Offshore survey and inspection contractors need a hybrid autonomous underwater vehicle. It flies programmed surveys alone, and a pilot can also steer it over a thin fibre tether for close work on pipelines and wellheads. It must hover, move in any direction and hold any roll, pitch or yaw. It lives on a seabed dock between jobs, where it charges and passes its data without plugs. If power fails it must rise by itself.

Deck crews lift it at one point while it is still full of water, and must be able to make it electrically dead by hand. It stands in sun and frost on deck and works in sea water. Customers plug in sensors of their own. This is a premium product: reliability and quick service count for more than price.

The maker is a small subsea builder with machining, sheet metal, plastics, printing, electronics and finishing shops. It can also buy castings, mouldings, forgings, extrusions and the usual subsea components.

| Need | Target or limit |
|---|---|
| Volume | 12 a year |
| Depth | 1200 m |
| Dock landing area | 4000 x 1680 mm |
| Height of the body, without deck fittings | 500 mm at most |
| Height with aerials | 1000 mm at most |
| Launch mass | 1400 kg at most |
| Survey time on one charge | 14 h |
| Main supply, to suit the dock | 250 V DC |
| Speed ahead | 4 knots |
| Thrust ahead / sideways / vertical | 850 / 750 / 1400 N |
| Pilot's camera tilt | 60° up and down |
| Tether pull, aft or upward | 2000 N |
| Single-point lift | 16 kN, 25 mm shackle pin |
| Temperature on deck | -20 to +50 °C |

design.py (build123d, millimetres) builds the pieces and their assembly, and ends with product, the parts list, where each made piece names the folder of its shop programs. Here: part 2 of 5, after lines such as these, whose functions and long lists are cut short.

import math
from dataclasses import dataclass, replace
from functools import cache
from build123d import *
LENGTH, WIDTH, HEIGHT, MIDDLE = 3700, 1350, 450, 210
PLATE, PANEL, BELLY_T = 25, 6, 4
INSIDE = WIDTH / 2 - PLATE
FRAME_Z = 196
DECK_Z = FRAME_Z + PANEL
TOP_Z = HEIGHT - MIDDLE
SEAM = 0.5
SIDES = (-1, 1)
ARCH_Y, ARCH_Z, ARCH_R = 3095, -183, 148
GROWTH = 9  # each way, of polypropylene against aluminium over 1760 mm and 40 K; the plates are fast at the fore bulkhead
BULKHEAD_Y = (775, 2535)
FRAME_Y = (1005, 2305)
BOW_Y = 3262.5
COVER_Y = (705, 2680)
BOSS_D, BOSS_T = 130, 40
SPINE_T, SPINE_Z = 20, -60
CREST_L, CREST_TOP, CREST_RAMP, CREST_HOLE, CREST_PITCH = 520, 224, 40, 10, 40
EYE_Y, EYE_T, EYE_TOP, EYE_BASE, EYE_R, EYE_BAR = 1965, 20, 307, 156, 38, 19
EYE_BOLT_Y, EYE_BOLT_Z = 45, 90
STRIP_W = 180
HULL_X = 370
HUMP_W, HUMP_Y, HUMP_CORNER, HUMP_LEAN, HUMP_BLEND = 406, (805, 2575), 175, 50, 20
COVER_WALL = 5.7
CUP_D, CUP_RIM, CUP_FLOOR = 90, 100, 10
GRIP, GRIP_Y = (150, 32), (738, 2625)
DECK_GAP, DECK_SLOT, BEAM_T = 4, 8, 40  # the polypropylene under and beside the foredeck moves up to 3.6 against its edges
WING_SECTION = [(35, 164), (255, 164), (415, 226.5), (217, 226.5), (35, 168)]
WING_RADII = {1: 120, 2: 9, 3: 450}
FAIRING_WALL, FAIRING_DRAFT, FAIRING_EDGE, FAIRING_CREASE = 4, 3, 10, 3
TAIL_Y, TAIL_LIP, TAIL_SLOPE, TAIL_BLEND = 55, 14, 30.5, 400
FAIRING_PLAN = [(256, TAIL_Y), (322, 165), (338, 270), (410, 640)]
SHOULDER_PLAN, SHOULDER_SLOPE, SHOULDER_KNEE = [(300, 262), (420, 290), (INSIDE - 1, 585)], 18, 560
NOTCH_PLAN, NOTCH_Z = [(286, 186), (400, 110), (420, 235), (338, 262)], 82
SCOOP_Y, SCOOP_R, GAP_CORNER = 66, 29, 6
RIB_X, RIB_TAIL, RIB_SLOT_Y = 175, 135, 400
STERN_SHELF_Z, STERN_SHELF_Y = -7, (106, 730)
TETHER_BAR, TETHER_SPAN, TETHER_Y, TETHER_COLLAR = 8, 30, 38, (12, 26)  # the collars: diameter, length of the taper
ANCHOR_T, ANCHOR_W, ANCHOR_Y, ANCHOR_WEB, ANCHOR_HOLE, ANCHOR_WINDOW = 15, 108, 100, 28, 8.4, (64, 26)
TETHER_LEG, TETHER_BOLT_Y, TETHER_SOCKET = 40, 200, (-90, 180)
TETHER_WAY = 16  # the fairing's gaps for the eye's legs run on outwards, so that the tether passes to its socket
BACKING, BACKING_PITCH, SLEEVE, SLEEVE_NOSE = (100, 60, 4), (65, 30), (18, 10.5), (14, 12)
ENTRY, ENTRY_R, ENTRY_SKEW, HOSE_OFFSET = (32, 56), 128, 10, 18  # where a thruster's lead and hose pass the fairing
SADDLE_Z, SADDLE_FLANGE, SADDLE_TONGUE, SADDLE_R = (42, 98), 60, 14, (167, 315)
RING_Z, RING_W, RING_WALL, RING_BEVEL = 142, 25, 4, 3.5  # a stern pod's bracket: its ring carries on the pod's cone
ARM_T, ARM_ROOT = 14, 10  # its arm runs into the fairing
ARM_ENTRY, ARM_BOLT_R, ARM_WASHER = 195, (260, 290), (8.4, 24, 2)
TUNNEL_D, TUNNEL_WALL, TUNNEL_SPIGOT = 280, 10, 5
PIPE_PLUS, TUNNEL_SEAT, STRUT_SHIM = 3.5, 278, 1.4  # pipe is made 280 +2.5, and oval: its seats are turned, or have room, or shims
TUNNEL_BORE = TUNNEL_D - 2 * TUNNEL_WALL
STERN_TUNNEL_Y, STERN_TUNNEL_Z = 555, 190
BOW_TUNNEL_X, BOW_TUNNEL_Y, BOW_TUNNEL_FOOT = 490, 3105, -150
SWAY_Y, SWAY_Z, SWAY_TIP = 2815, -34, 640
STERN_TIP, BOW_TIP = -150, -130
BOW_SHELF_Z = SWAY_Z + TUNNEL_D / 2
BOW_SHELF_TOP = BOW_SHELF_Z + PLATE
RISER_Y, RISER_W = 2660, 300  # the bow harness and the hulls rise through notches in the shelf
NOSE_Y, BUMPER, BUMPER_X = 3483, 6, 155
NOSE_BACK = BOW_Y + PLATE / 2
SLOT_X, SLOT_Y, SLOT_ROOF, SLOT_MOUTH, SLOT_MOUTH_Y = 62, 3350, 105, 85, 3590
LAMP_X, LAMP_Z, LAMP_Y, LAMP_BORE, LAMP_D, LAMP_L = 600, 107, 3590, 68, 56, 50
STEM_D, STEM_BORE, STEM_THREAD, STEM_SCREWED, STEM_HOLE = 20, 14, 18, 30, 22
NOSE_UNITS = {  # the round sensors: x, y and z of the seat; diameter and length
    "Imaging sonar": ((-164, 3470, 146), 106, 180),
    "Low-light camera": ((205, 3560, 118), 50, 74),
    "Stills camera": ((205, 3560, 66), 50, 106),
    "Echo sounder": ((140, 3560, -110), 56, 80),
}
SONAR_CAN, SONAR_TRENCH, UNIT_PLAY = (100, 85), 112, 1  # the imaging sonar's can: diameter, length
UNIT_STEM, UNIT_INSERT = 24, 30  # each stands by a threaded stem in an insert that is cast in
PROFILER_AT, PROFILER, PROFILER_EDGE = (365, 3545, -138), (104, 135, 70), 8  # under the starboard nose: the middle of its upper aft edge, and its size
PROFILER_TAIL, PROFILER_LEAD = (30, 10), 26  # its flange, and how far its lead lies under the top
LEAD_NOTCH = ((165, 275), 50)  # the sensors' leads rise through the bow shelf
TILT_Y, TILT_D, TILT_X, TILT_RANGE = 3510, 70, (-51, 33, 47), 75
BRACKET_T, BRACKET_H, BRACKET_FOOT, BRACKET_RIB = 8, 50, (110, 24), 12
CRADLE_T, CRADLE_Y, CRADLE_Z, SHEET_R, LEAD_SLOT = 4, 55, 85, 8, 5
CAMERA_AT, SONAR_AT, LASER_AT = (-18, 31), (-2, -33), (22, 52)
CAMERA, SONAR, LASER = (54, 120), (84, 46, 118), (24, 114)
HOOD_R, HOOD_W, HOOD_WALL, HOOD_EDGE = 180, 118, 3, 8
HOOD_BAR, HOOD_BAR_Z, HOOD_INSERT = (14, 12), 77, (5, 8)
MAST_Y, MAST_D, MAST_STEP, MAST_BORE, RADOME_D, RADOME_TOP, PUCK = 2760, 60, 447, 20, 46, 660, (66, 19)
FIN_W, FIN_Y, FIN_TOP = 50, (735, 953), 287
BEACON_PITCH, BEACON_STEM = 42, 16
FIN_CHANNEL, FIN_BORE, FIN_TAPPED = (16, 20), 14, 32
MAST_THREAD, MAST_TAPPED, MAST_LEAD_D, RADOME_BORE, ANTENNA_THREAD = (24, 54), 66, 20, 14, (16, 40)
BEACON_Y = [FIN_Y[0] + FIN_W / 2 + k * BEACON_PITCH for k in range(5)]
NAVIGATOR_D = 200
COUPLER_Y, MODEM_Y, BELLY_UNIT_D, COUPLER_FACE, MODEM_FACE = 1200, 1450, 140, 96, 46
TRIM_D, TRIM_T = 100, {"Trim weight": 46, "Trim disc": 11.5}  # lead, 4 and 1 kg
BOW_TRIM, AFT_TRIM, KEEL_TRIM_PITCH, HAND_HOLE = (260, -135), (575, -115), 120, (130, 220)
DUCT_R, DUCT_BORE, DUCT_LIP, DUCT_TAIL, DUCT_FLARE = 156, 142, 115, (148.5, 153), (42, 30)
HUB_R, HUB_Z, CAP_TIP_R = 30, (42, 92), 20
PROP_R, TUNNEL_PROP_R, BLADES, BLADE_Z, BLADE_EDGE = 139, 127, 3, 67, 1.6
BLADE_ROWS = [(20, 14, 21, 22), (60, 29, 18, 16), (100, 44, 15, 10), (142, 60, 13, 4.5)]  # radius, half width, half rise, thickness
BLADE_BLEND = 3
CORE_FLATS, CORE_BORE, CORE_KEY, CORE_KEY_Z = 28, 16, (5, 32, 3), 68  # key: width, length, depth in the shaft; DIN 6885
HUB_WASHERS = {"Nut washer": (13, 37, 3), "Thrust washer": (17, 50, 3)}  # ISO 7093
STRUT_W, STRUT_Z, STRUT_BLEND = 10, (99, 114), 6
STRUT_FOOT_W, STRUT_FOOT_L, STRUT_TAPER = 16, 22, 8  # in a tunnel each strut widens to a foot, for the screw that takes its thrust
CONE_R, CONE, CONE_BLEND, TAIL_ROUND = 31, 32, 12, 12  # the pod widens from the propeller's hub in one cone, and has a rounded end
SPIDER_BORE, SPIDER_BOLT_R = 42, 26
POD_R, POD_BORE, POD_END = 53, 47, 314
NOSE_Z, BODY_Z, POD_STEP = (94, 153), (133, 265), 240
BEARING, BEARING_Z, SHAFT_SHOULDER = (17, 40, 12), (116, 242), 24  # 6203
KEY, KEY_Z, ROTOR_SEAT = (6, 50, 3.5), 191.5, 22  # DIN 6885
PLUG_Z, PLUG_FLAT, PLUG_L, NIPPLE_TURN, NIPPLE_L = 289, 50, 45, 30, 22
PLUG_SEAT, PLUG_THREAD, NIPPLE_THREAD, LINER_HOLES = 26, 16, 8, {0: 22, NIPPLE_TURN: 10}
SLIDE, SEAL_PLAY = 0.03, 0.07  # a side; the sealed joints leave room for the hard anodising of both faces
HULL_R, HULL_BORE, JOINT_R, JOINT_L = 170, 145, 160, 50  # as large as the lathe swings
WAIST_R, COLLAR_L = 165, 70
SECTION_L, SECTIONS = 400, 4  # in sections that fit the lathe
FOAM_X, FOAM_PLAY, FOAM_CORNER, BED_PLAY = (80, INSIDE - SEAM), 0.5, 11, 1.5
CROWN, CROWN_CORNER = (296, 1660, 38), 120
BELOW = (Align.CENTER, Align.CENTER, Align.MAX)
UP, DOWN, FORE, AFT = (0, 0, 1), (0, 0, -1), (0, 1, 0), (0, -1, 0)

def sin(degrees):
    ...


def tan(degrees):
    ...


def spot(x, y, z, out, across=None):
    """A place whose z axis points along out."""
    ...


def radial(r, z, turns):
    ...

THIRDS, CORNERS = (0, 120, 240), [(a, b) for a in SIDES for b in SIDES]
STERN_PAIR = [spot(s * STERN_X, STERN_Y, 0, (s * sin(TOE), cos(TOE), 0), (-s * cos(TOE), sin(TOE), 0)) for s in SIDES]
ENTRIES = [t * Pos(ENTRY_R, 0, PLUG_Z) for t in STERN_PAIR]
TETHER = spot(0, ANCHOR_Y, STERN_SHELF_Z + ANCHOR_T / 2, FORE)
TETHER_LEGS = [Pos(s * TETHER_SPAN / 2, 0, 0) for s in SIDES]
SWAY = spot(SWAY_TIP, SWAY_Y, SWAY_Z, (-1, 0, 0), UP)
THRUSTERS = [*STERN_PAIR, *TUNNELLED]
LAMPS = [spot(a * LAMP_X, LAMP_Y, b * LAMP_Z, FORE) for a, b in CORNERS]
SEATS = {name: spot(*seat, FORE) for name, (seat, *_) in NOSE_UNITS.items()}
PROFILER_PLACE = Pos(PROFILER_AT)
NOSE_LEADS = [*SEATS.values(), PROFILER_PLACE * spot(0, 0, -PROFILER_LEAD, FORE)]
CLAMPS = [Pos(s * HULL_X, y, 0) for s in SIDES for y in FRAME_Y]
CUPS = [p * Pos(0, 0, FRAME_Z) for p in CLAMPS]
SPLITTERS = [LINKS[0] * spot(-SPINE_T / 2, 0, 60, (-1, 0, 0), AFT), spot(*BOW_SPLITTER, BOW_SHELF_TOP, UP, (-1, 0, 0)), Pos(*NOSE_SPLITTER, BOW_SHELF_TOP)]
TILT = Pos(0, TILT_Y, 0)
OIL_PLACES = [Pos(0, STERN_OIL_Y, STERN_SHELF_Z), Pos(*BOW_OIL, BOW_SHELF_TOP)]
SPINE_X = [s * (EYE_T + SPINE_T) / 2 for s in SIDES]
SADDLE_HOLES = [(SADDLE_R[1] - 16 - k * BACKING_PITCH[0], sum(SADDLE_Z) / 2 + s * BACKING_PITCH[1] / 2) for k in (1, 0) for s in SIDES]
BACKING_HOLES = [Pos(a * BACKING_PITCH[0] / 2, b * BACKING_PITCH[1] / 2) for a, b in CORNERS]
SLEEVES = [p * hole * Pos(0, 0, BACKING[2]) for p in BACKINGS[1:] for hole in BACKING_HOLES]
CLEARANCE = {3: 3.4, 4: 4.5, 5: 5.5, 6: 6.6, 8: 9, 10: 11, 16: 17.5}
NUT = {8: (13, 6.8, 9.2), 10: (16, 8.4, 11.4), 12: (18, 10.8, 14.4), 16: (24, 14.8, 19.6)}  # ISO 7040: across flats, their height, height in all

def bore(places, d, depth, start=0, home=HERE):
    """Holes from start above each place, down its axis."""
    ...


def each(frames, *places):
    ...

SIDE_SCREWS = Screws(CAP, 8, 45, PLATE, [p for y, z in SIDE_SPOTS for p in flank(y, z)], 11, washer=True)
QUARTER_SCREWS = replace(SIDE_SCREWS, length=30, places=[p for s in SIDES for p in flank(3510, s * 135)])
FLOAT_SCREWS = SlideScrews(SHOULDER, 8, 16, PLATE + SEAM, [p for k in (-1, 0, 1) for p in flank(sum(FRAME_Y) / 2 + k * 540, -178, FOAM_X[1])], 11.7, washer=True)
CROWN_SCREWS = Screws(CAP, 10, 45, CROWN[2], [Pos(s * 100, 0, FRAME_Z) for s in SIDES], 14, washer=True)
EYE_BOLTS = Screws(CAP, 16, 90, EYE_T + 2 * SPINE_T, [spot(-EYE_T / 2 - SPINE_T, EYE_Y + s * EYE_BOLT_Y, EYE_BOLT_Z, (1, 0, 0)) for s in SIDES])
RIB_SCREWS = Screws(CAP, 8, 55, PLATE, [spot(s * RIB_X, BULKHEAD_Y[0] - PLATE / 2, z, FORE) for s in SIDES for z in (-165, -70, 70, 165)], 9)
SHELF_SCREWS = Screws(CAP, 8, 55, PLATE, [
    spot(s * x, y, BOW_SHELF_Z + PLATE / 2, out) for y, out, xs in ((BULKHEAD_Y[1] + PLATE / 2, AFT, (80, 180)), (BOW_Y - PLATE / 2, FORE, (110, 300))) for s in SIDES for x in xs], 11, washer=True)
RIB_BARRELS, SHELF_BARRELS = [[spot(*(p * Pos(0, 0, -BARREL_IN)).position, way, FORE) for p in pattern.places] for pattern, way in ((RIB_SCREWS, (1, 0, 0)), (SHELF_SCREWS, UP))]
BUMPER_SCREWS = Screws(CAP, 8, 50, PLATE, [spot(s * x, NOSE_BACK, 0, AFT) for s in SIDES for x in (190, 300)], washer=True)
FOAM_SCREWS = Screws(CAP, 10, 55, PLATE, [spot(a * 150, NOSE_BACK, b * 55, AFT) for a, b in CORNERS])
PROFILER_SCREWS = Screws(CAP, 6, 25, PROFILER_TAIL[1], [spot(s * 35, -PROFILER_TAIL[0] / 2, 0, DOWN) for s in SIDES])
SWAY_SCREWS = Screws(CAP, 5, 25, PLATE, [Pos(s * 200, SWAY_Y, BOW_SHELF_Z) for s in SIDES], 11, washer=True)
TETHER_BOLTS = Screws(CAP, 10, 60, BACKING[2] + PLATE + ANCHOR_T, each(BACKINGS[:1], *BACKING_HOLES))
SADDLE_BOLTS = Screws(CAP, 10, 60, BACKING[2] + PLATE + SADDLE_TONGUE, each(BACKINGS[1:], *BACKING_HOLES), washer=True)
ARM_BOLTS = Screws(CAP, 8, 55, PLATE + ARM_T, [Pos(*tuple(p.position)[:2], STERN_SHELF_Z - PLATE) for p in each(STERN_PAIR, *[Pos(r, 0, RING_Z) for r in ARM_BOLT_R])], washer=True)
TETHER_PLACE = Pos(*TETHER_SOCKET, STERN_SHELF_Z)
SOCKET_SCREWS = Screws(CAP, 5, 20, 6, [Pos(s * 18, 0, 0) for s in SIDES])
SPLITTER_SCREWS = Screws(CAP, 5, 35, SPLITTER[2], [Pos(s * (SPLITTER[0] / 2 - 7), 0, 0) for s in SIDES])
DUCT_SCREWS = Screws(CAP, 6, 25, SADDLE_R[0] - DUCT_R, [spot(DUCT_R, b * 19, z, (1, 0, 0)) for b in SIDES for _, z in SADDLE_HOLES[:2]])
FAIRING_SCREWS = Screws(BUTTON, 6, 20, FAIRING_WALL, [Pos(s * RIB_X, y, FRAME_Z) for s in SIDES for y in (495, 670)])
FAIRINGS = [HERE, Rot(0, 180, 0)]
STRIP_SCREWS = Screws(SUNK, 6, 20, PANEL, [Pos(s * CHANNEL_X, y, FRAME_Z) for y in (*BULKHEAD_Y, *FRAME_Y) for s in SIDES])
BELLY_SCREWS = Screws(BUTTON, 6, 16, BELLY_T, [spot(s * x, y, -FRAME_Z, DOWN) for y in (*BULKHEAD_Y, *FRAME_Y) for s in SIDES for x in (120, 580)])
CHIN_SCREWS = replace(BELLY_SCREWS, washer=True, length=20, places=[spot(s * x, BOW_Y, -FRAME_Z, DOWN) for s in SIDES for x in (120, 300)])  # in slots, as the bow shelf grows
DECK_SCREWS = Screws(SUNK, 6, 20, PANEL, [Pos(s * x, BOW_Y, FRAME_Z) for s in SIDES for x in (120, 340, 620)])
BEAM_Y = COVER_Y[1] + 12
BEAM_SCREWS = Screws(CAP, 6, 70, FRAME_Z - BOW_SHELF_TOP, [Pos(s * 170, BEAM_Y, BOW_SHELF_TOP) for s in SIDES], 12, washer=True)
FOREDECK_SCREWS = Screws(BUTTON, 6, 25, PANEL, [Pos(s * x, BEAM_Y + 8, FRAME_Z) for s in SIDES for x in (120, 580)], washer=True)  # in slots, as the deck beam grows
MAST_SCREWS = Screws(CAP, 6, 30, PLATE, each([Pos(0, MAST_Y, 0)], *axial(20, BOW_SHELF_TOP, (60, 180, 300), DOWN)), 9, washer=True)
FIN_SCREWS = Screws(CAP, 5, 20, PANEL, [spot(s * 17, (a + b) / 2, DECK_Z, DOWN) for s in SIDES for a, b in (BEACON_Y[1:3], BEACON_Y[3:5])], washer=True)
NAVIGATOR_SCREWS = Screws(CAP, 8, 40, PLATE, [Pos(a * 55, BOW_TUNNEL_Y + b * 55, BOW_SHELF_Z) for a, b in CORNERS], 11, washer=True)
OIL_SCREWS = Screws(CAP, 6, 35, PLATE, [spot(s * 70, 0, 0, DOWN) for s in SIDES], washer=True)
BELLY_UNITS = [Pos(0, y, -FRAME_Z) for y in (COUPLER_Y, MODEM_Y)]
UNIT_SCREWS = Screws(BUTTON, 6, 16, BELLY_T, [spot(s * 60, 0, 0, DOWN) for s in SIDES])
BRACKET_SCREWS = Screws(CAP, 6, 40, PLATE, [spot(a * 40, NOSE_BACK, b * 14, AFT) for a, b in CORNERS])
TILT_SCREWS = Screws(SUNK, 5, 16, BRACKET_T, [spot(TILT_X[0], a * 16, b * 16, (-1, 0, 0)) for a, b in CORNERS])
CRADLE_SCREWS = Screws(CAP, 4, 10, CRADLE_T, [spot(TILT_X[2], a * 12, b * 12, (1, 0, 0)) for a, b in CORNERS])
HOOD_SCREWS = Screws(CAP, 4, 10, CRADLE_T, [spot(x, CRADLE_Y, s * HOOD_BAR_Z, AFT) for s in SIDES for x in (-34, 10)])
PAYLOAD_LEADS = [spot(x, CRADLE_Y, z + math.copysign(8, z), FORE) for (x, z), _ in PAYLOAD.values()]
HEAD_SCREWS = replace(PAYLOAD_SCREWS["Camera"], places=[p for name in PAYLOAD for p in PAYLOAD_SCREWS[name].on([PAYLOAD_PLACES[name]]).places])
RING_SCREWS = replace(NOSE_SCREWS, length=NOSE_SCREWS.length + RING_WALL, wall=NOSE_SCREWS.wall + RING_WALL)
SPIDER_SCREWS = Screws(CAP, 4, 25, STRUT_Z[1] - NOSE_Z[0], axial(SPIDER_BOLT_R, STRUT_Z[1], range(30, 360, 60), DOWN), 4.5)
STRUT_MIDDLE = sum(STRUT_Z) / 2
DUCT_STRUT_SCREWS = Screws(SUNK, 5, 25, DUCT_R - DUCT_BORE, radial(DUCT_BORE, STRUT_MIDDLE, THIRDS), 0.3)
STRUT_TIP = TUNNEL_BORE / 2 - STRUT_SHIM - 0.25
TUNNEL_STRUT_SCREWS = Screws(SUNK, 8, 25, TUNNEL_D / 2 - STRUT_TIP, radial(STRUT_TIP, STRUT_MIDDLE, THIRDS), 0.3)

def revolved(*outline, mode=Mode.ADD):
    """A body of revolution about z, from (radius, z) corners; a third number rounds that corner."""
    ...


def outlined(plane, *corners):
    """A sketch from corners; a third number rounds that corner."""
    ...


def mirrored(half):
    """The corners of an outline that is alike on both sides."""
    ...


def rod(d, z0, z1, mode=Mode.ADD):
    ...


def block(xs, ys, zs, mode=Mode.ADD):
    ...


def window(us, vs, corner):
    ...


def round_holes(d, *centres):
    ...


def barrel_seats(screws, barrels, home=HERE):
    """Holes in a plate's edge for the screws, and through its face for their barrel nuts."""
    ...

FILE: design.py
def make_lifting_eye():
    """Takes the pin of a 6.5 t shackle."""
    half, crown = EYE_BASE / 2, EYE_TOP - EYE_R
    with BuildPart() as eye:
        with BuildSketch(Plane.YZ):
            leg = [(half, EYE_BOLT_Z - 30, 10), (half, DECK_Z + 2, 20)]
            add(outlined(Plane.XY, *leg, (0, crown + 2 * EYE_R, EYE_R), *mirrored(leg)[2:]))
            foot = half - EYE_BAR - 8
            add(outlined(Plane.XY, (foot, DECK_Z + 8, 10), (0, crown + 2 * (EYE_R - EYE_BAR), EYE_R - EYE_BAR), (-foot, DECK_Z + 8, 10)), mode=Mode.SUBTRACT)
        extrude(amount=EYE_T / 2, both=True)
        EYE_BOLTS.clear(Pos(0, EYE_Y, 0))
    return eye.part


# ---------------------------------------------------------------- stern
def make_wing():
    with BuildPart() as wing:
        section = [(*corner, WING_RADII[k]) if k in WING_RADII else corner for k, corner in enumerate(WING_SECTION)]
        extrude(outlined(Plane.YZ, *section), INSIDE, both=True)
        SIDE_SCREWS.tap()
    return wing.part


def tail_corners(inset):
    """The fairing's slope, inset from its outside: where it meets the middle plane, and the deck."""
    foot = TAIL_Y - TAIL_LIP / tan(TAIL_SLOPE) + inset / sin(TAIL_SLOPE)
    top = FRAME_Z + FAIRING_WALL - inset
    return foot, (foot + top / tan(TAIL_SLOPE), top, TAIL_BLEND - inset)


FAIRING_UNDER, FAIRING_PAST = 30, COVER_Y[0] + 80


def wedge(plan, slope, knee_y):
    """A drafted block, one wall inside a plan, with a slope that blends into its flat top and a rounded rim."""
    top, inset = FRAME_Z, FAIRING_WALL
    knee = knee_y + inset * tan(slope / 2)
    with BuildPart() as form:
        with BuildSketch(Plane.XY.offset(-FAIRING_UNDER)):
            add(outlined(Plane.XY, *mirrored([*[(x, y, 26) for x, y in plan], (plan[-1][0], FAIRING_PAST + 40)])))
            offset(amount=FAIRING_UNDER * tan(FAIRING_DRAFT) - inset, kind=Kind.INTERSECTION)
        extrude(amount=FAIRING_UNDER + DECK_Z + 10, taper=FAIRING_DRAFT)
        side = [(knee - (top + FAIRING_UNDER) / tan(slope), -FAIRING_UNDER), (knee, top, TAIL_BLEND - inset), (FAIRING_PAST, top), (FAIRING_PAST, -FAIRING_UNDER)]
        extrude(outlined(Plane.YZ, *side), WIDTH, both=True, mode=Mode.INTERSECT)
        crown = [f for f in form.faces() if f.normal_at().Z > 0.5]
        fillet([e for f in crown for e in f.edges() if sum(e in g.edges() for g in crown) == 1 and e.center().Y < FAIRING_PAST - 1], FAIRING_EDGE - inset)
    return form.part


@cache
def fairing_form():
    """The room inside the stern fairing; it runs on below the seam and past the fore edge."""
    under, inset = FAIRING_UNDER, FAIRING_WALL
    with BuildPart() as notch:
        with BuildSketch(Plane.XY.offset(NOTCH_Z - inset)):
            add(outlined(Plane.XY, *[(x, y, 20) for x, y in NOTCH_PLAN]))
            offset(amount=inset)
        extrude(amount=FRAME_Z - NOTCH_Z, taper=-FAIRING_DRAFT)
        fillet(notch.faces().sort_by(Axis.Z)[0].edges(), FAIRING_EDGE + inset)
    with BuildPart() as form:
        add(wedge(FAIRING_PLAN, TAIL_SLOPE, tail_corners(0)[1][0]))
        add([notch.part, notch.part.mirror(Plane.YZ)], mode=Mode.SUBTRACT)
        fillet(form.edges(Select.NEW), FAIRING_CREASE)
        with BuildSketch(Plane.XY.offset(-under)):
            with Locations((0, SCOOP_Y - SCOOP_R)):
                SlotCenterToCenter(2 * SCOOP_R, 2 * (SCOOP_R + inset - under * tan(FAIRING_DRAFT)), rotation=90)
        extrude(amount=under + NOTCH_Z, taper=-FAIRING_DRAFT, mode=Mode.SUBTRACT)
        fillet([e for e in form.edges(Select.NEW) if e.center().Z > 1 - under], FAIRING_CREASE)
        add(wedge(SHOULDER_PLAN, SHOULDER_SLOPE, SHOULDER_KNEE))
        fillet([e for e in form.edges(Select.NEW) if 1 - under < e.center().Z < FRAME_Z - 0.1 and e.center().Y < COVER_Y[0]], FAIRING_EDGE + inset)
    return form.part


def fairing_gaps():
    """Gaps in the fairing's rim: place, length through the wall, width and height."""
    saddles = [(t * Pos(DUCT_R + 20, 0, sum(SADDLE_Z) / 2), 60, SADDLE_Z[1] - SADDLE_Z[0] + 6, SADDLE_FLANGE / 2 + 3) for t in STERN_PAIR]
    leads = [(p, 70, ENTRY[0], ENTRY[1] / 2) for p in ENTRIES]
    arms = [(t * Pos(ARM_ENTRY, 0, RING_Z), 80, RING_W + 4, ARM_T / 2 + 2) for t in STERN_PAIR]
    tether = [(spot(s * (TETHER_SPAN + TETHER_WAY) / 2, SCOOP_Y + SCOOP_R, 0, (1, 0, 0), FORE), 40, TETHER_COLLAR[0] + 2 + TETHER_WAY, TETHER_COLLAR[0] / 2 + 1) for s in SIDES]
    return [(Pos(p.position) * Rot(0, 0, math.degrees(math.atan2(p.x_axis.direction.Y, p.x_axis.direction.X))), *size) for p, *size in saddles + leads + arms + tether]


def make_stern_fairing():
    """Upper and lower half are alike."""
    with BuildPart() as fairing:
        add(fairing_form())
        offset(amount=FAIRING_WALL)
        block((-WIDTH, WIDTH), (0, COVER_Y[0] - SEAM), (SEAM, HEIGHT), Mode.INTERSECT)
        add(fairing_form(), mode=Mode.SUBTRACT)
        bore([Pos(0, STERN_TUNNEL_Y, DECK_Z)], TUNNEL_BORE, 30)
        for place, length, width, height in fairing_gaps():
            with BuildSketch(Plane(place)):
                RectangleRounded(length, width, GAP_CORNER)
            extrude(amount=height, mode=Mode.SUBTRACT)
        FAIRING_SCREWS.clear()
    return fairing.part


def make_stern_rib():
    """Carries the stern shelf in its slot, and both fairing halves"""
    home, fore = Pos(RIB_X, 0, 0), BULKHEAD_Y[0] - PLATE / 2
    foot, (knee, _, blend) = tail_corners(FAIRING_WALL + 2)
    upper = [(RIB_TAIL, (RIB_TAIL - foot) * tan(TAIL_SLOPE), 6), (foot + FRAME_Z / tan(TAIL_SLOPE), FRAME_Z, blend), (fore, FRAME_Z)]
    with BuildPart() as rib:
        with BuildSketch(Plane.YZ):
            add(outlined(Plane.XY, *upper, *[(y, -z, *r) for y, z, *r in reversed(upper)]))
            window((0, RIB_SLOT_Y + 8), (STERN_SHELF_Z - PLATE - 0.2, STERN_SHELF_Z + 0.2), 7)
            window((310, 400), (14, 84), 20)
            window((430, 712), (10, 166), 20)
            window((425, 700), (-160, STERN_SHELF_Z - PLATE - 2), 10)
        extrude(amount=PLATE / 2, both=True)
        barrel_seats(RIB_SCREWS, RIB_BARRELS, home)
        FAIRING_SCREWS.on(FAIRINGS).tap(home)
    return rib.part


def make_stern_shelf():
    """Takes the thrust of the three stern thrusters and the tether's pull"""
    neck = RIB_X - PLATE / 2 - 0.2
    with BuildPart() as shelf:
        with BuildSketch(Plane.XY.offset(STERN_SHELF_Z)):
            add(outlined(Plane.XY, *mirrored([(235, STERN_SHELF_Y[0], 15), (322, 240, 15), (322, RIB_SLOT_Y, 15), (neck, RIB_SLOT_Y), (neck, STERN_SHELF_Y[1], 15)])))
            round_holes(14, *[(s * (neck + 4), RIB_SLOT_Y + 4) for s in SIDES])
            round_holes(TUNNEL_SEAT + 0.4, (0, STERN_TUNNEL_Y))
        extrude(amount=-PLATE)
        for pattern in (TETHER_BOLTS, ARM_BOLTS, OIL_SCREWS.on(OIL_PLACES[:1])):
            pattern.clear()
        bore(SLEEVES, SLEEVE[0] - 0.08, PLATE, PLATE)
        SOCKET_SCREWS.on([TETHER_PLACE]).tap()
    return shelf.part


def make_tether_anchor():
    """Takes the tether eye's legs in its aft edge and their nuts in its window, and is bolted through the stern shelf"""
    half, (width, length), web = ANCHOR_W / 2, ANCHOR_WINDOW, ANCHOR_Y + ANCHOR_WEB
    plan = [(half, ANCHOR_Y, 8), (half, TETHER_BOLT_Y - BACKING_PITCH[0] / 2, 20), (BACKING[1] / 2, TETHER_BOLT_Y + BACKING[0] / 2, 10)]
    with BuildPart() as anchor:
        with BuildSketch(Plane.XY.offset(STERN_SHELF_Z)):
            add(outlined(Plane.XY, *mirrored(plan)))
            window((-width / 2, width / 2), (web, web + length), 7)
        extrude(amount=ANCHOR_T)
        bore(each([TETHER], *TETHER_LEGS), ANCHOR_HOLE, ANCHOR_WEB, ANCHOR_WEB)
        TETHER_BOLTS.clear()
    return anchor.part


def make_backing_plate():
    """Spreads four nuts' pull under the stern shelf"""
    with BuildPart() as plate:
        with BuildSketch():
            RectangleRounded(*BACKING[:2], 10)
        extrude(amount=BACKING[2])
        bore(BACKING_HOLES, CLEARANCE[SADDLE_BOLTS.d], BACKING[2], BACKING[2])
    return plate.part


def make_saddle_sleeve():
    """A hollow dowel, tight in the shelf. The saddle sits on its step, so the bolt clamps metal on metal and no creep lets it slip"""
    r, hole, nose, length = SLEEVE[0] / 2, SLEEVE[1] / 2, SLEEVE_NOSE[0] / 2 - SLIDE, PLATE + SLEEVE_NOSE[1]
    with BuildPart() as sleeve:
        revolved((hole, 0), (r - 0.5, 0), (r, 0.5), (r, PLATE), (nose, PLATE), (nose, length - 0.6), (nose - 0.6, length), (hole, length))
    return sleeve.part


def make_duct_saddle():
    flange, tongue = SADDLE_FLANGE / 2, SADDLE_TONGUE / 2
    upper = [(DUCT_R - 10, flange), (SADDLE_R[0], flange), (SADDLE_R[0], tongue, 6.5), (SADDLE_R[1], tongue)]
    with BuildPart() as saddle:
        with BuildSketch(Plane.XY.offset(SADDLE_Z[0])):
            add(outlined(Plane.XY, *upper, *[(x, -y, *r) for x, y, *r in reversed(upper)]))
            Circle(DUCT_R, mode=Mode.SUBTRACT)
        extrude(amount=SADDLE_Z[1] - SADDLE_Z[0])
        DUCT_SCREWS.clear(under=5)
        bore([spot(x, tongue, z, FORE) for x, z in SADDLE_HOLES], SLEEVE_NOSE[0], SADDLE_TONGUE)
    return saddle.part


def make_pod_bracket():
    """Carries a stern pod from the stern shelf. Its ring fits the pod closely, and is held by the screws of the pod's nose."""
    r = POD_R + RING_WALL
    with BuildPart() as bracket:
        with BuildSketch(Plane.XY.offset(RING_Z)) as outline:
            Circle(r)
            Rectangle(ARM_BOLT_R[1] + 18, ARM_T, align=(Align.MIN, Align.CENTER))
            fillet([v for v in outline.vertices() if v.X < r and abs(abs(v.Y) - ARM_T / 2) < 0.1], ARM_ROOT)
            fillet(outline.vertices().group_by(Axis.X)[-1], RING_BEVEL + 2)
        extrude(amount=RING_W / 2, both=True)
        chamfer([e for f in bracket.faces().filter_by(Axis.Z) for e in f.edges()], RING_BEVEL)
        rod(2 * (POD_R + SEAL_PLAY), RING_Z - RING_W, RING_Z + RING_W, Mode.SUBTRACT)
        RING_SCREWS.clear()
        ARM_BOLTS.clear(STERN_PAIR[1])
    return bracket.part


# ---------------------------------------------------------------- tunnels and bow
def tunnel(z0, z1, seat=None):
    """A liner in its thruster's frame, turned down above its shelf's underside, with holes for the struts, the lead and the oil hose."""
    r, turned = TUNNEL_D / 2, TUNNEL_SEAT / 2
    outside = [(r, seat), (turned, seat), (turned, z1 - 1), (turned - 1, z1)] if seat else [(r, z1)]
    with BuildPart() as liner:
        revolved((TUNNEL_BORE / 2, z0), (r, z0), *outside, (TUNNEL_BORE / 2, z1))
        TUNNEL_STRUT_SCREWS.clear()
        for turn, size in LINER_HOLES.items():
            bore(radial(r, PLUG_Z, [turn]), size, TUNNEL_WALL + 2)
    return liner.part


def make_stern_tunnel():
    return tunnel(-STERN_TUNNEL_Z - STERN_TIP, STERN_TUNNEL_Z - STERN_TIP, STERN_SHELF_Z - PLATE - STERN_TIP)


def make_bow_tunnel():
    return tunnel(BOW_TUNNEL_FOOT - BOW_TIP, FRAME_Z - BOW_TIP, BOW_SHELF_Z - BOW_TIP)


def make_sway_tunnel():
    with BuildPart() as liner:
        add(tunnel(SWAY_TIP - INSIDE - TUNNEL_SPIGOT, SWAY_TIP + INSIDE + TUNNEL_SPIGOT))
        SWAY_SCREWS.tap(SWAY, TUNNEL_WALL + 1)
    return liner.part

def make_bow_shelf():
    """Carries the bow thrusters, the navigator and the mast"""
    aft, fore = BULKHEAD_Y[1] + PLATE / 2, BOW_Y - PLATE / 2
    near, far = HULL_X - RISER_W / 2, HULL_X + RISER_W / 2
    half = [(near, aft), (near, RISER_Y, 20), (far, RISER_Y, 20), (far, aft), (INSIDE, aft), (INSIDE, fore - 65), (LAMP_X + 22, fore - 65, 8), (LAMP_X - 43, fore), (55, fore), (55, fore - 50, 12)]
    with BuildPart() as shelf:
        with BuildSketch(Plane.XY.offset(BOW_SHELF_Z)):
            add(outlined(Plane.XY, *mirrored(half)))
            round_holes(TUNNEL_SEAT + 0.4, *[(s * BOW_TUNNEL_X, BOW_TUNNEL_Y) for s in SIDES])
            round_holes(40, (0, BOW_TUNNEL_Y))
            round_holes(20, (SWAY_TIP - STRUT_MIDDLE, SWAY_Y))  # for the sway thruster's top screw
            window((SWAY_TIP - PLUG_Z - 35, SWAY_TIP - PLUG_Z + 35), (SWAY_Y - 35, SWAY_Y + 110), 20)
            window(LEAD_NOTCH[0], (fore - LEAD_NOTCH[1], fore + LEAD_NOTCH[1]), 12)
        extrude(amount=PLATE)
        for pattern in (SWAY_SCREWS, MAST_SCREWS, NAVIGATOR_SCREWS, OIL_SCREWS.on(OIL_PLACES[1:])):
            pattern.clear()
        for pattern in (SIDE_SCREWS, BEAM_SCREWS, SPLITTER_SCREWS.on(SPLITTERS[1:])):
            pattern.tap()
        barrel_seats(SHELF_SCREWS, SHELF_BARRELS)
    return shelf.part


def make_deck_beam():
    """Props the foredeck's aft edge and the covers' fore ends"""
    home = Pos(0, BEAM_Y, 0)
    with BuildPart() as beam:
        with BuildSketch(Plane.XZ):
            with Locations((0, (FRAME_Z + BOW_SHELF_TOP) / 2)):
                Rectangle(2 * (INSIDE - 20), FRAME_Z - BOW_SHELF_TOP)
            for s in SIDES:
                window((s * 225, s * 515), (BOW_SHELF_Z, FRAME_Z - 14), 12)
        extrude(amount=BEAM_T / 2, both=True)
        BEAM_SCREWS.clear(home)
        FOREDECK_SCREWS.tap(home)
    return beam.part


QUARTERS = {"Upper port nose": (-1, 1), "Lower port nose": (-1, -1), "Upper starboard nose": (1, 1), "Lower starboard nose": (1, -1)}
NOSE_FIXINGS = QUARTER_SCREWS, FOAM_SCREWS, PROFILER_SCREWS.on([PROFILER_PLACE])
SMALL_UNITS = [name for name in NOSE_UNITS if name != "Imaging sonar"]


@cache
def nose_form():
    """The whole nose, with the camera slot and an opening for each lamp and sensor."""
    tip, (sonar, upper, lower, sounder) = NOSE_Y + DECK_Z, NOSE_UNITS.values()
    with BuildPart() as nose:
        with BuildSketch(Plane.YZ):
            with Locations((NOSE_Y, 0)):
                Circle(DECK_Z)
            with Locations((NOSE_BACK, 0)):
                Rectangle(NOSE_Y - NOSE_BACK, 2 * DECK_Z, align=(Align.MIN, Align.CENTER))
        extrude(amount=INSIDE, both=True)
        block((-SLOT_X, SLOT_X), (NOSE_BACK, tip), (-SLOT_ROOF, SLOT_ROOF), Mode.SUBTRACT)
        block((-SLOT_X, SLOT_X), (SLOT_Y, tip), (-HEIGHT, HEIGHT), Mode.SUBTRACT)
        bore([spot(0, tip, 0, FORE)], 2 * SLOT_MOUTH, tip - SLOT_MOUTH_Y)
        for s in SIDES:
            block((s * (BUMPER_X - SEAM), s * WIDTH), (NOSE_BACK, LENGTH), (-PLATE / 2, PLATE / 2), Mode.SUBTRACT)
        bore(LAMPS, LAMP_BORE, tip - LAMP_Y, tip - LAMP_Y)
        bore(LAMPS, STEM_HOLE, LAMP_Y - NOSE_BACK)
        # The imaging sonar lies in a trench, the two cameras share an oval opening, and the echo sounder has a round one
        for (x, y, z), rise, width in ((sonar[0], DECK_Z, SONAR_TRENCH), (lower[0], upper[0][2] - lower[0][2], lower[1] + 2 * UNIT_PLAY)):
            with BuildSketch(Plane.XZ.offset(-y)):
                with Locations((x, z + rise / 2)):
                    SlotCenterToCenter(rise, width, rotation=90)
            extrude(amount=y - LENGTH, mode=Mode.SUBTRACT)
        bore([SEATS["Echo sounder"]], sounder[1] + 2 * UNIT_PLAY, DECK_Z, DECK_Z)
        x, y, z = PROFILER_AT
        block([x + s * (PROFILER[0] / 2 + UNIT_PLAY) for s in SIDES], (y - PROFILER_TAIL[0] - UNIT_PLAY, LENGTH), (z, -HEIGHT), Mode.SUBTRACT)
        bore(SEATS.values(), STEM_D, UNIT_INSERT)
        bore(NOSE_LEADS, STEM_BORE, tip - NOSE_BACK)
        for pattern in NOSE_FIXINGS:
            pattern.tap()
    return nose.part


@cache
def make_nose_quarter(name):
    """Cast in syntactic foam. Its lamp's stem, a screw through the bow bulkhead and one through the side plate hold it."""
    side, level = QUARTERS[name]
    with BuildPart() as quarter:
        add(nose_form())
        block((side * SEAM, side * WIDTH), (BOW_Y, LENGTH), (level * SEAM, level * HEIGHT), Mode.INTERSECT)
    return quarter.part


def make_bumper():
    """A white shelf between the nose quarters; its edge stands out as the bumper strip."""
    tip = NOSE_Y + DECK_Z + BUMPER
    with BuildPart() as bumper:
        corners = [(BUMPER_X, NOSE_BACK), (INSIDE, NOSE_BACK), (INSIDE, tip), (BUMPER_X, tip, BUMPER)]
        extrude(outlined(Plane.XY, *corners), PLATE / 2, both=True)
        for pattern in (SIDE_SCREWS, BUMPER_SCREWS):
            pattern.tap()
    return bumper.part


def make_lamp_stem():
    """Carries a lamp and its lead, and draws a nose quarter against the bow bulkhead"""
    r, back = STEM_D / 2, BOW_Y - PLATE / 2 - LAMP_Y
    with BuildPart() as stem:
        revolved((STEM_BORE / 2, back), (r - 1.3, back), (r, back + 1.3), (r, STEM_THREAD - 1.3), (r - 1.3, STEM_THREAD), (STEM_BORE / 2, STEM_THREAD))
    return stem.part


def angle_section(plane, corner, legs, t, r):
    """The section of a sheet bent once: its outer corner, and how far each leg runs from it."""
    (u, v), (a, b) = corner, legs
    du, dv = math.copysign(t, a), math.copysign(t, b)
    return outlined(plane, (u, v, r + t), (u + a, v), (u + a, v + dv), (u + du, v + dv, r), (u + du, v + b), (u, v + b))


def make_tilt_bracket():
    """A braced frame from the bow bulkhead to the actuator's end face"""
    back, (foot, foot_t), (web, face) = NOSE_BACK - TILT_Y, BRACKET_FOOT, (TILT_X[0] - BRACKET_T, TILT_X[0])
    knee, toe, end = (face, -TILT_D / 2 - 10), (web + foot, back + foot_t), BRACKET_H / 2
    with BuildPart() as bracket:
        with BuildSketch():
            add(outlined(Plane.XY, (web, back), (toe[0], back), toe, (*knee, 8), (face, end, 3), (web, end, 3)))
            with BuildSketch(mode=Mode.PRIVATE) as opening:
                add(outlined(Plane.XY, (web, toe[1] - BRACKET_RIB), toe[:1] + (toe[1] - BRACKET_RIB,), toe, knee, (web, knee[1])))
                offset(amount=-BRACKET_RIB, kind=Kind.INTERSECTION)
                fillet(opening.vertices(), 8)
            add(opening.sketch, mode=Mode.SUBTRACT)
        extrude(amount=BRACKET_H / 2, both=True)
        TILT_SCREWS.clear()
        BRACKET_SCREWS.tap(TILT)
    return bracket.part


CRADLE_W, CRADLE_HUB = 97, 28


def cradle_cheek():
    """The cradle's leg, from the actuator's flange to the bend."""
    bend = CRADLE_Y - SHEET_R - CRADLE_T - 14
    upper = [(-CRADLE_HUB, CRADLE_HUB, 15), (bend, CRADLE_Z), (CRADLE_Y, CRADLE_Z)]
    return [*upper, *[(y, -z, *r) for y, z, *r in reversed(upper)]]


def make_camera_cradle():
    with BuildPart() as cradle:
        extrude(angle_section(Plane.XY, (TILT_X[2] + CRADLE_T, CRADLE_Y), (-CRADLE_W, -CRADLE_Y - CRADLE_HUB), CRADLE_T, SHEET_R), CRADLE_Z, both=True)
        extrude(outlined(Plane.YZ, *cradle_cheek()), CRADLE_W, both=True, mode=Mode.INTERSECT)
        for pattern in (CRADLE_SCREWS, HEAD_SCREWS, HOOD_SCREWS):
            pattern.clear()
        for x, _, z in [p.position for p in PAYLOAD_LEADS]:  # open slots, so that no plug has to pass
            with BuildSketch(Plane.XZ.offset(-CRADLE_Y)):
                with Locations((x, z + math.copysign(CRADLE_Z / 2, z))):
                    SlotCenterToCenter(CRADLE_Z, LEAD_SLOT, rotation=90)
            extrude(amount=CRADLE_T, mode=Mode.SUBTRACT)
    return cradle.part


def drum(inset):
    """The hood's form about the tilt axis, inset from its outside."""
    with BuildPart() as form:
        Cylinder(HOOD_R - inset, HOOD_W - 2 * inset, rotation=(0, 90, 0))
        fillet(form.edges().filter_by(GeomType.CIRCLE), HOOD_EDGE - inset)
    return form.part


def make_camera_hood():
    """Half a drum , with windows for camera, sonar and laser. It floods through its open back."""
    half, (deep, high) = HOOD_W / 2 - HOOD_WALL, HOOD_BAR
    upper = [(CRADLE_Y, CRADLE_Z, 40), (0, HOOD_R - 2 * HOOD_EDGE, 10), (0, HOOD_R + 1), (HOOD_R + 1, HOOD_R + 1)]
    with BuildPart() as hood:
        add(drum(0))
        add(drum(HOOD_WALL), mode=Mode.SUBTRACT)
        extrude(outlined(Plane.YZ, *upper, *[(y, -z, *r) for y, z, *r in reversed(upper)]), HOOD_W, both=True, mode=Mode.INTERSECT)
        for s in SIDES:
            block((-half, half), (CRADLE_Y, CRADLE_Y + deep), [s * HOOD_BAR_Z + k * high / 2 for k in SIDES])
        with BuildSketch(Plane.XZ.offset(-HOOD_R)):
            for at, (d, _) in ((CAMERA_AT, CAMERA), (LASER_AT, LASER)):
                with Locations(at):
                    Circle(d / 2 + UNIT_PLAY)
            with Locations(SONAR_AT):
                RectangleRounded(SONAR[0] + 2 * UNIT_PLAY, SONAR[1] + 2 * UNIT_PLAY, UNIT_PLAY)
        extrude(amount=HOOD_R / 4, mode=Mode.SUBTRACT)
        bore(HOOD_SCREWS.places, HOOD_INSERT[0], deep)
    return hood.part


# ---------------------------------------------------------------- decks
COVER_HOME = Pos(HULL_X, sum(COVER_Y) / 2, FRAME_Z)
COVER_SIZE = (INSIDE - STRIP_W / 2 - 2 * SEAM, COVER_Y[1] - COVER_Y[0] - 2 * SEAM)


@cache
def cover_form(inset):
    """The cover as a solid, inset from its outside, on a base that runs past its edges."""
    flange, top = COVER_WALL - inset, TOP_Z - FRAME_Z - inset
    narrow = inset * tan((90 - HUMP_LEAN) / 2)
    with BuildPart() as form:
        with Locations((0, 0, flange)):
            Box(COVER_SIZE[0] + 60, COVER_SIZE[1] + 60, 30, align=BELOW)
        with BuildSketch(Plane.XY.offset(flange)):
            with Locations((0, (sum(HUMP_Y) - sum(COVER_Y)) / 2)):
                RectangleRounded(HUMP_W - 2 * narrow, HUMP_Y[1] - HUMP_Y[0] - 2 * narrow, HUMP_CORNER - narrow)
        extrude(amount=top - flange, taper=HUMP_LEAN)
        fillet(form.faces().sort_by(Axis.Z)[-1].edges(), HUMP_BLEND - inset)
        fillet(form.faces().filter_by(Axis.Z).sort_by(Axis.Z)[1].inner_wires()[0].edges(), HUMP_BLEND + inset)
    return form.part


def make_hull_cover():
    with BuildPart() as cover:
        add(cover_form(0))
        add(cover_form(COVER_WALL), mode=Mode.SUBTRACT)
        Box(*COVER_SIZE, HEIGHT, mode=Mode.INTERSECT)
        bore(CUPS, CUP_D + 1, HEIGHT, HEIGHT, COVER_HOME)
        with BuildSketch():
            with Locations(*[(0, y - sum(COVER_Y) / 2) for y in GRIP_Y]):
                RectangleRounded(*GRIP, 8)
        extrude(amount=2 * PANEL, both=True, mode=Mode.SUBTRACT)
    return cover.part


def make_cover_cup():
    r, top = CUP_D / 2, TOP_Z - FRAME_Z
    with BuildPart() as cup:
        revolved((4.5, 0), (r - 1, 0), (r, 1), (r, top), (CUP_RIM / 2, top), (CUP_RIM / 2, top + 1), (CUP_RIM / 2 - 1, top + 2),
                 (r - 3, top + 2), (r - 4, top + 1), (r - 4, CUP_FLOOR), (4.5, CUP_FLOOR))
    return cup.part


FIN_LEAD_Y = BULKHEAD_Y[0] + PLATE / 2 + 7


def make_centre_strip():
    """Strip and foredeck are of laminate, which grows with heat as the frame does."""
    with BuildPart() as strip:
        with BuildSketch(Plane.XY.offset(FRAME_Z)):
            with Locations((0, sum(COVER_Y) / 2)):
                Rectangle(STRIP_W, COVER_SIZE[1])
            window([s * (EYE_T / 2 + SPINE_T + 1) for s in SIDES], [EYE_Y + s * (CREST_L / 2 + 5) for s in SIDES], 4)
            window([s * FIN_CHANNEL[0] / 2 for s in SIDES], (FIN_LEAD_Y - 7, BEACON_Y[-1] + FIN_CHANNEL[0] / 2), 6)
        extrude(amount=PANEL)
        for pattern in (STRIP_SCREWS, FIN_SCREWS):
            pattern.clear()
    return strip.part


def make_foredeck():
    """Fast at the bow bulkhead. Its aft end slides in slots that point to the bulkhead's middle, from where the beam below grows away"""
    aft, fore = COVER_Y[1] + DECK_GAP, NOSE_BACK - SEAM
    with BuildPart() as deck:
        with BuildSketch(Plane.XY.offset(FRAME_Z)):
            with Locations((0, (aft + fore) / 2)):
                Rectangle(2 * (INSIDE - DECK_GAP), fore - aft)
            round_holes(TUNNEL_BORE, *[(s * BOW_TUNNEL_X, BOW_TUNNEL_Y) for s in SIDES])
            round_holes(MAST_D + 2 * DECK_GAP, (0, MAST_Y))
            for x, y, _ in [p.position for p in FOREDECK_SCREWS.places]:
                with Locations((x, y)):
                    SlotCenterToCenter(GROWTH, DECK_SLOT, rotation=math.degrees(math.atan2(BOW_Y - y, -x)), mode=Mode.SUBTRACT)
        extrude(amount=PANEL)
        DECK_SCREWS.clear()
    return deck.part


def make_belly_panel():
    """Cut away under the bow tunnels, with ports for log, coupler and modem, hand holes for the trim weights, and drains"""
    edge, bay = INSIDE - SEAM, BOW_TUNNEL_X - TUNNEL_D / 2 - 10
    with BuildPart() as belly:
        with BuildSketch(Plane.XY.offset(-FRAME_Z)):
            add(outlined(Plane.XY, *mirrored([(edge, COVER_Y[0]), (edge, ARCH_Y - ARCH_R), (bay, ARCH_Y - ARCH_R, 100), (bay, NOSE_BACK - SEAM)])))
            round_holes(NAVIGATOR_D + 6, (0, BOW_TUNNEL_Y))
            round_holes(COUPLER_FACE + 4, (0, COUPLER_Y))
            round_holes(MODEM_FACE + 4, (0, MODEM_Y))
            for s in SIDES:
                window([s * (BOW_TRIM[0] - 10) + k * HAND_HOLE[0] / 2 for k in SIDES], (BOW_Y - 40 - HAND_HOLE[1], BOW_Y - 40), 40)
            window([s * (SPINE_X[1] + TRIM_D / 2 + 5) for s in SIDES], [EYE_Y + s * (KEEL_TRIM_PITCH + TRIM_D / 2 + 15) for s in SIDES], 40)
            round_holes(50, *[(0, y) for y in (890, 1650, 2420)], *[(s * HULL_X, RISER_Y - 40) for s in SIDES])
            with Locations(*[tuple(p.position)[:2] for p in CHIN_SCREWS.places]):
                SlotCenterToCenter(GROWTH, CLEARANCE[CHIN_SCREWS.d], rotation=90, mode=Mode.SUBTRACT)
        extrude(amount=-BELLY_T)
        for pattern in (BELLY_SCREWS, UNIT_SCREWS.on(BELLY_UNITS)):
            pattern.clear()
    return belly.part


MAST_HOME = Pos(0, MAST_Y, 0)
MAST_LEAD_Z = BOW_SHELF_TOP + 30


def make_mast():
    r = MAST_D / 2
    with BuildPart() as mast:
        revolved((MAST_BORE / 2, BOW_SHELF_TOP), (r - 1, BOW_SHELF_TOP), (r, BOW_SHELF_TOP + 1), (r, MAST_STEP - 4), (r - 4, MAST_STEP), (MAST_BORE / 2, MAST_STEP))
        bore([Pos(0, 0, MAST_STEP)], MAST_THREAD[0], MAST_TAPPED)
        bore(radial(r, MAST_LEAD_Z, [0]), MAST_LEAD_D, r)
        MAST_SCREWS.tap(MAST_HOME)
    return mast.part


def make_radome():
    """Lifts the antenna clear of the metal mast, and passes its lead."""
    r, stem, root = RADOME_D / 2, MAST_THREAD[0] / 2, MAST_STEP - MAST_THREAD[1]
    with BuildPart() as radome:
        revolved((RADOME_BORE / 2, root), (stem - 2, root), (stem, root + 2), (stem, MAST_STEP - 6), (stem - 2, MAST_STEP - 6), (stem - 2, MAST_STEP), (r, MAST_STEP), (r, RADOME_TOP), (RADOME_BORE / 2, RADOME_TOP))
        bore([Pos(0, 0, RADOME_TOP)], *ANTENNA_THREAD)
    return radome.part


def make_beacon_fin():
    half = FIN_W / 2
    with BuildPart() as fin:
        extrude(outlined(Plane.XY.offset(DECK_Z), *mirrored([(half, FIN_Y[0], half - 1), (half, FIN_Y[1], 6)])), FIN_TOP - DECK_Z)
        with BuildSketch(Plane.XY.offset(DECK_Z)):
            with Locations((0, BEACON_Y[2])):
                SlotCenterToCenter(4 * BEACON_PITCH, FIN_CHANNEL[0], rotation=90)
        extrude(amount=FIN_CHANNEL[1], mode=Mode.SUBTRACT)
        bore([Pos(0, y, FIN_TOP) for y in BEACON_Y], BEACON_STEM, FIN_TAPPED)
        bore([Pos(0, y, FIN_TOP) for y in BEACON_Y], FIN_BORE, FIN_TOP - DECK_Z)
        FIN_SCREWS.tap()
    return fin.part


# ---------------------------------------------------------------- buoyancy
FOAM_BAYS = [(a + PLATE / 2 + FOAM_PLAY, b - PLATE / 2 - FOAM_PLAY) for a, b in ((BULKHEAD_Y[0], FRAME_Y[0]), FRAME_Y, (FRAME_Y[1], BULKHEAD_Y[1]))]
FOAM_NOTCH = (BOSS_T + 1, BOSS_D / 2 - PLATE / 2 + 12, BOSS_D / 2 + 1)
LONG_FLOAT_HOME = Pos(HULL_X, sum(FRAME_Y) / 2, 0) * Rot(180, 0, 0)


def foam_module(bay, bed):
    """Half a saddle of syntactic foam round a hull, notched at both ends for the frame bosses"""
    half, (inner, outer) = (bay[1] - bay[0]) / 2, [x - HULL_X for x in FOAM_X]
    with BuildPart() as module:
        block((inner, outer), (-half, half), (0, FRAME_Z))
        Cylinder(bed + BED_PLAY, 2 * half, rotation=(90, 0, 0), mode=Mode.SUBTRACT)
        with BuildSketch():
            with Locations(*[(outer, s * half) for s in SIDES]):
                RectangleRounded(2 * FOAM_NOTCH[0], 2 * FOAM_NOTCH[1], FOAM_CORNER)
        extrude(amount=FOAM_NOTCH[2], mode=Mode.SUBTRACT)
    return module.part


def make_long_float():
    """Lies on the hull's waists, with room for the collars either way round; the lower ones are screwed to the side plates."""
    with BuildPart() as module:
        add(foam_module(FOAM_BAYS[1], WAIST_R))
        with Locations(*[(0, k * SECTION_L, 0) for k in (-1, 0, 1)]):
            Cylinder(HULL_R + BED_PLAY, COLLAR_L + 24, rotation=(90, 0, 0), mode=Mode.SUBTRACT)
        FLOAT_SCREWS.tap(LONG_FLOAT_HOME)
    return module.part


def make_short_float():
    return foam_module(FOAM_BAYS[0], HULL_R)


def make_crown_float():
    """Fills a cover's hump. Screwed to the hull clamps, it holds the upper floats down"""
    with BuildPart() as crown:
        with BuildSketch():
            with Locations((0, (sum(HUMP_Y) - sum(COVER_Y)) / 2)):
                RectangleRounded(*CROWN[:2], CROWN_CORNER)
            round_holes(CUP_D + 1, *[(0, y - sum(COVER_Y) / 2) for y in FRAME_Y])
        extrude(amount=CROWN[2])
        CROWN_SCREWS.on(CLAMPS).clear(COVER_HOME)
    return crown.part


def float_places(bays):
    """Upper modules first, then the lower ones."""
    return [Pos(s * HULL_X, sum(bay) / 2, 0) * Rot(0, 0, 90 - 90 * s) * Rot(turn, 0, 0) for turn in (0, 180) for bay in bays for s in SIDES]


# ---------------------------------------------------------------- thruster
def make_duct():
    """Aluminium, since it carries the whole thrust round to its saddle."""
    lip = (DUCT_R - DUCT_BORE) / 2
    with BuildPart() as duct:
        with BuildSketch(Plane.XZ) as section:
            with BuildLine():
                Polyline((DUCT_BORE, DUCT_LIP), (DUCT_BORE, DUCT_FLARE[0]), (DUCT_TAIL[0], 0), (DUCT_TAIL[1], 0), (DUCT_R, DUCT_FLARE[1]), (DUCT_R, DUCT_LIP))
                ThreePointArc((DUCT_R, DUCT_LIP), (DUCT_BORE + lip, DUCT_LIP + lip), (DUCT_BORE, DUCT_LIP))
            make_face()
            fillet([v for v in section.vertices() if 1 < v.Y < DUCT_LIP - 1], 120)
            fillet([v for v in section.vertices() if v.Y < 1], 1.5)
        revolve(axis=Axis.Z)
        DUCT_STRUT_SCREWS.clear(under=1)
        DUCT_SCREWS.tap(depth=DUCT_R - DUCT_BORE + 3)
    return duct.part


def cone_radius(z):
    return CONE_R + (z - NOSE_Z[0]) * tan(CONE)


def spider_section(z, reach, feet):
    """The hub and the three struts that blend into it, at a height."""
    r, heel = cone_radius(z), reach - STRUT_FOOT_L
    with BuildSketch(Plane.XY.offset(z)) as section:
        Circle(r)
        with PolarLocations(0, len(THIRDS)):
            Rectangle(reach + 1, STRUT_W, align=(Align.MIN, Align.CENTER))
            if feet:
                upper = [(heel - STRUT_TAPER, STRUT_W / 2), (heel, STRUT_FOOT_W / 2), (reach + 1, STRUT_FOOT_W / 2)]
                Polygon(*[(x, -y) for x, y in upper], *reversed(upper), align=None)
        fillet([v for v in section.vertices() if math.hypot(v.X, v.Y) < reach], STRUT_BLEND)
    return section.sketch


def spider(reach, screws, feet=False):
    """Three struts on a hub that is the tip of the pod's cone; the propeller's hub hides its screws."""
    with BuildPart() as struts:
        loft([spider_section(z, reach, feet) for z in STRUT_Z], ruled=True)
        revolved((0, NOSE_Z[0]), (CONE_R, NOSE_Z[0]), (cone_radius(STRUT_Z[0]), STRUT_Z[0]), (0, STRUT_Z[0]))
        rod(2 * reach - 0.1, NOSE_Z[0], STRUT_Z[1], Mode.INTERSECT)
        rod(SPIDER_BORE, NOSE_Z[0], STRUT_Z[1], Mode.SUBTRACT)
        SPIDER_SCREWS.clear()
        screws.tap()
    return struts.part


def make_duct_spider():
    return spider(DUCT_BORE, DUCT_STRUT_SCREWS)


def make_tunnel_spider():
    return spider(STRUT_TIP + 0.05, TUNNEL_STRUT_SCREWS, feet=True)


CORE_Z = HUB_Z[0] + HUB_WASHERS["Nut washer"][2], HUB_Z[1] - HUB_WASHERS["Thrust washer"][2]
WASHER_Z = HUB_Z[0], CORE_Z[1]
CORE_KEYWAY = CORE_BORE / 2 + CORE_KEY[0] - CORE_KEY[2] + 0.3


def make_hub_core():
    """Bonded in the propeller. It takes the key's torque and the nut's clamp, which so pass through metal only"""
    with BuildPart() as core:
        hexagon(CORE_FLATS, *CORE_Z)
        rod(CORE_BORE, *CORE_Z, Mode.SUBTRACT)
        block((0, CORE_KEYWAY), (-CORE_KEY[0] / 2, CORE_KEY[0] / 2), CORE_Z, Mode.SUBTRACT)
    return core.part


def propeller(tip, hand):
    """Three broad blades, one of them opposite the first strut; hand is 1 for a right-hand screw."""
    with BuildPart() as blade:
        for r, half, rise, thickness in BLADE_ROWS:
            with BuildSketch(Plane((r, 0, BLADE_Z), (0, half, hand * rise), (1, 0, 0))):
                chord, edge = math.hypot(half, rise), BLADE_EDGE / 2
                with BuildLine():
                    for s in SIDES:
                        ThreePointArc((s * chord, s * edge), (0, s * thickness / 2), (-s * chord, s * edge))
                        Line((-s * chord, s * edge), (-s * chord, -s * edge))
                make_face()
        loft()
        Cylinder(tip, 2 * HUB_Z[1], rotation=(0, 0, 180), mode=Mode.INTERSECT)
    with BuildPart() as prop:
        rod(2 * HUB_R, *HUB_Z)
        with PolarLocations(0, BLADES, 180):
            add(blade.part)
        fillet(prop.edges(Select.NEW).filter_by(lambda e: e.length > 10), BLADE_BLEND)
        hexagon(CORE_FLATS + 0.3, *HUB_Z, Mode.SUBTRACT)
        for (_, outer, t), z in zip(HUB_WASHERS.values(), WASHER_Z):
            rod(outer + 1, z, z + t, Mode.SUBTRACT)
    return prop.part


def make_port_propeller():
    return propeller(PROP_R, 1)


def make_starboard_propeller():
    return propeller(PROP_R, -1)


def make_tunnel_propeller():
    return propeller(TUNNEL_PROP_R, 1)


SHAFT_TIP, SHAFT_THREAD, HUB_CAP_DEPTH, HUB_CAP_RIM = 12, 12, 37, 7
NUT_ROOM = 26, NUT[SHAFT_THREAD][2]
SET_SCREW, SET_PLACE = (5, 16), radial(HUB_R, 36, [90])[0]
HUB_CAPS = [t * Rot(0, 0, 180 if t.y_axis.direction.Z > 0.5 else 0) for t in THRUSTERS]


def make_hub_cap():
    """Screws onto the shaft's end; a set screw on a flat of the propeller's lock nut keeps it there, ahead and astern."""
    with BuildPart() as cap:
        revolved((0, 0), (CAP_TIP_R, 0, 4), (HUB_R, HUB_Z[0] - HUB_CAP_RIM), (HUB_R, HUB_Z[0] - SEAM), (0, HUB_Z[0] - SEAM))
        bore([Pos(0, 0, HUB_Z[0])], *NUT_ROOM)
        bore([Pos(0, 0, HUB_Z[0])], SHAFT_THREAD, HUB_CAP_DEPTH)
        bore([SET_PLACE], SET_SCREW[0], HUB_R - NUT_ROOM[0] / 2 + 1)
    return cap.part


KEYS = {"Rotor key": (KEY, ROTOR_SEAT, KEY_Z), "Propeller key": (CORE_KEY, CORE_BORE, CORE_KEY_Z)}
SLEEVE_Z = HUB_Z[1], BEARING_Z[0]
THREAD_END = CORE_Z[0] - 2

def keyway_sketch(name):
    (width, length, depth), seat, z = KEYS[name]
    with BuildSketch(Plane((seat / 2 - depth, 0, z), UP, (1, 0, 0))) as slot:
        SlotOverall(length, width)
    return slot.sketch
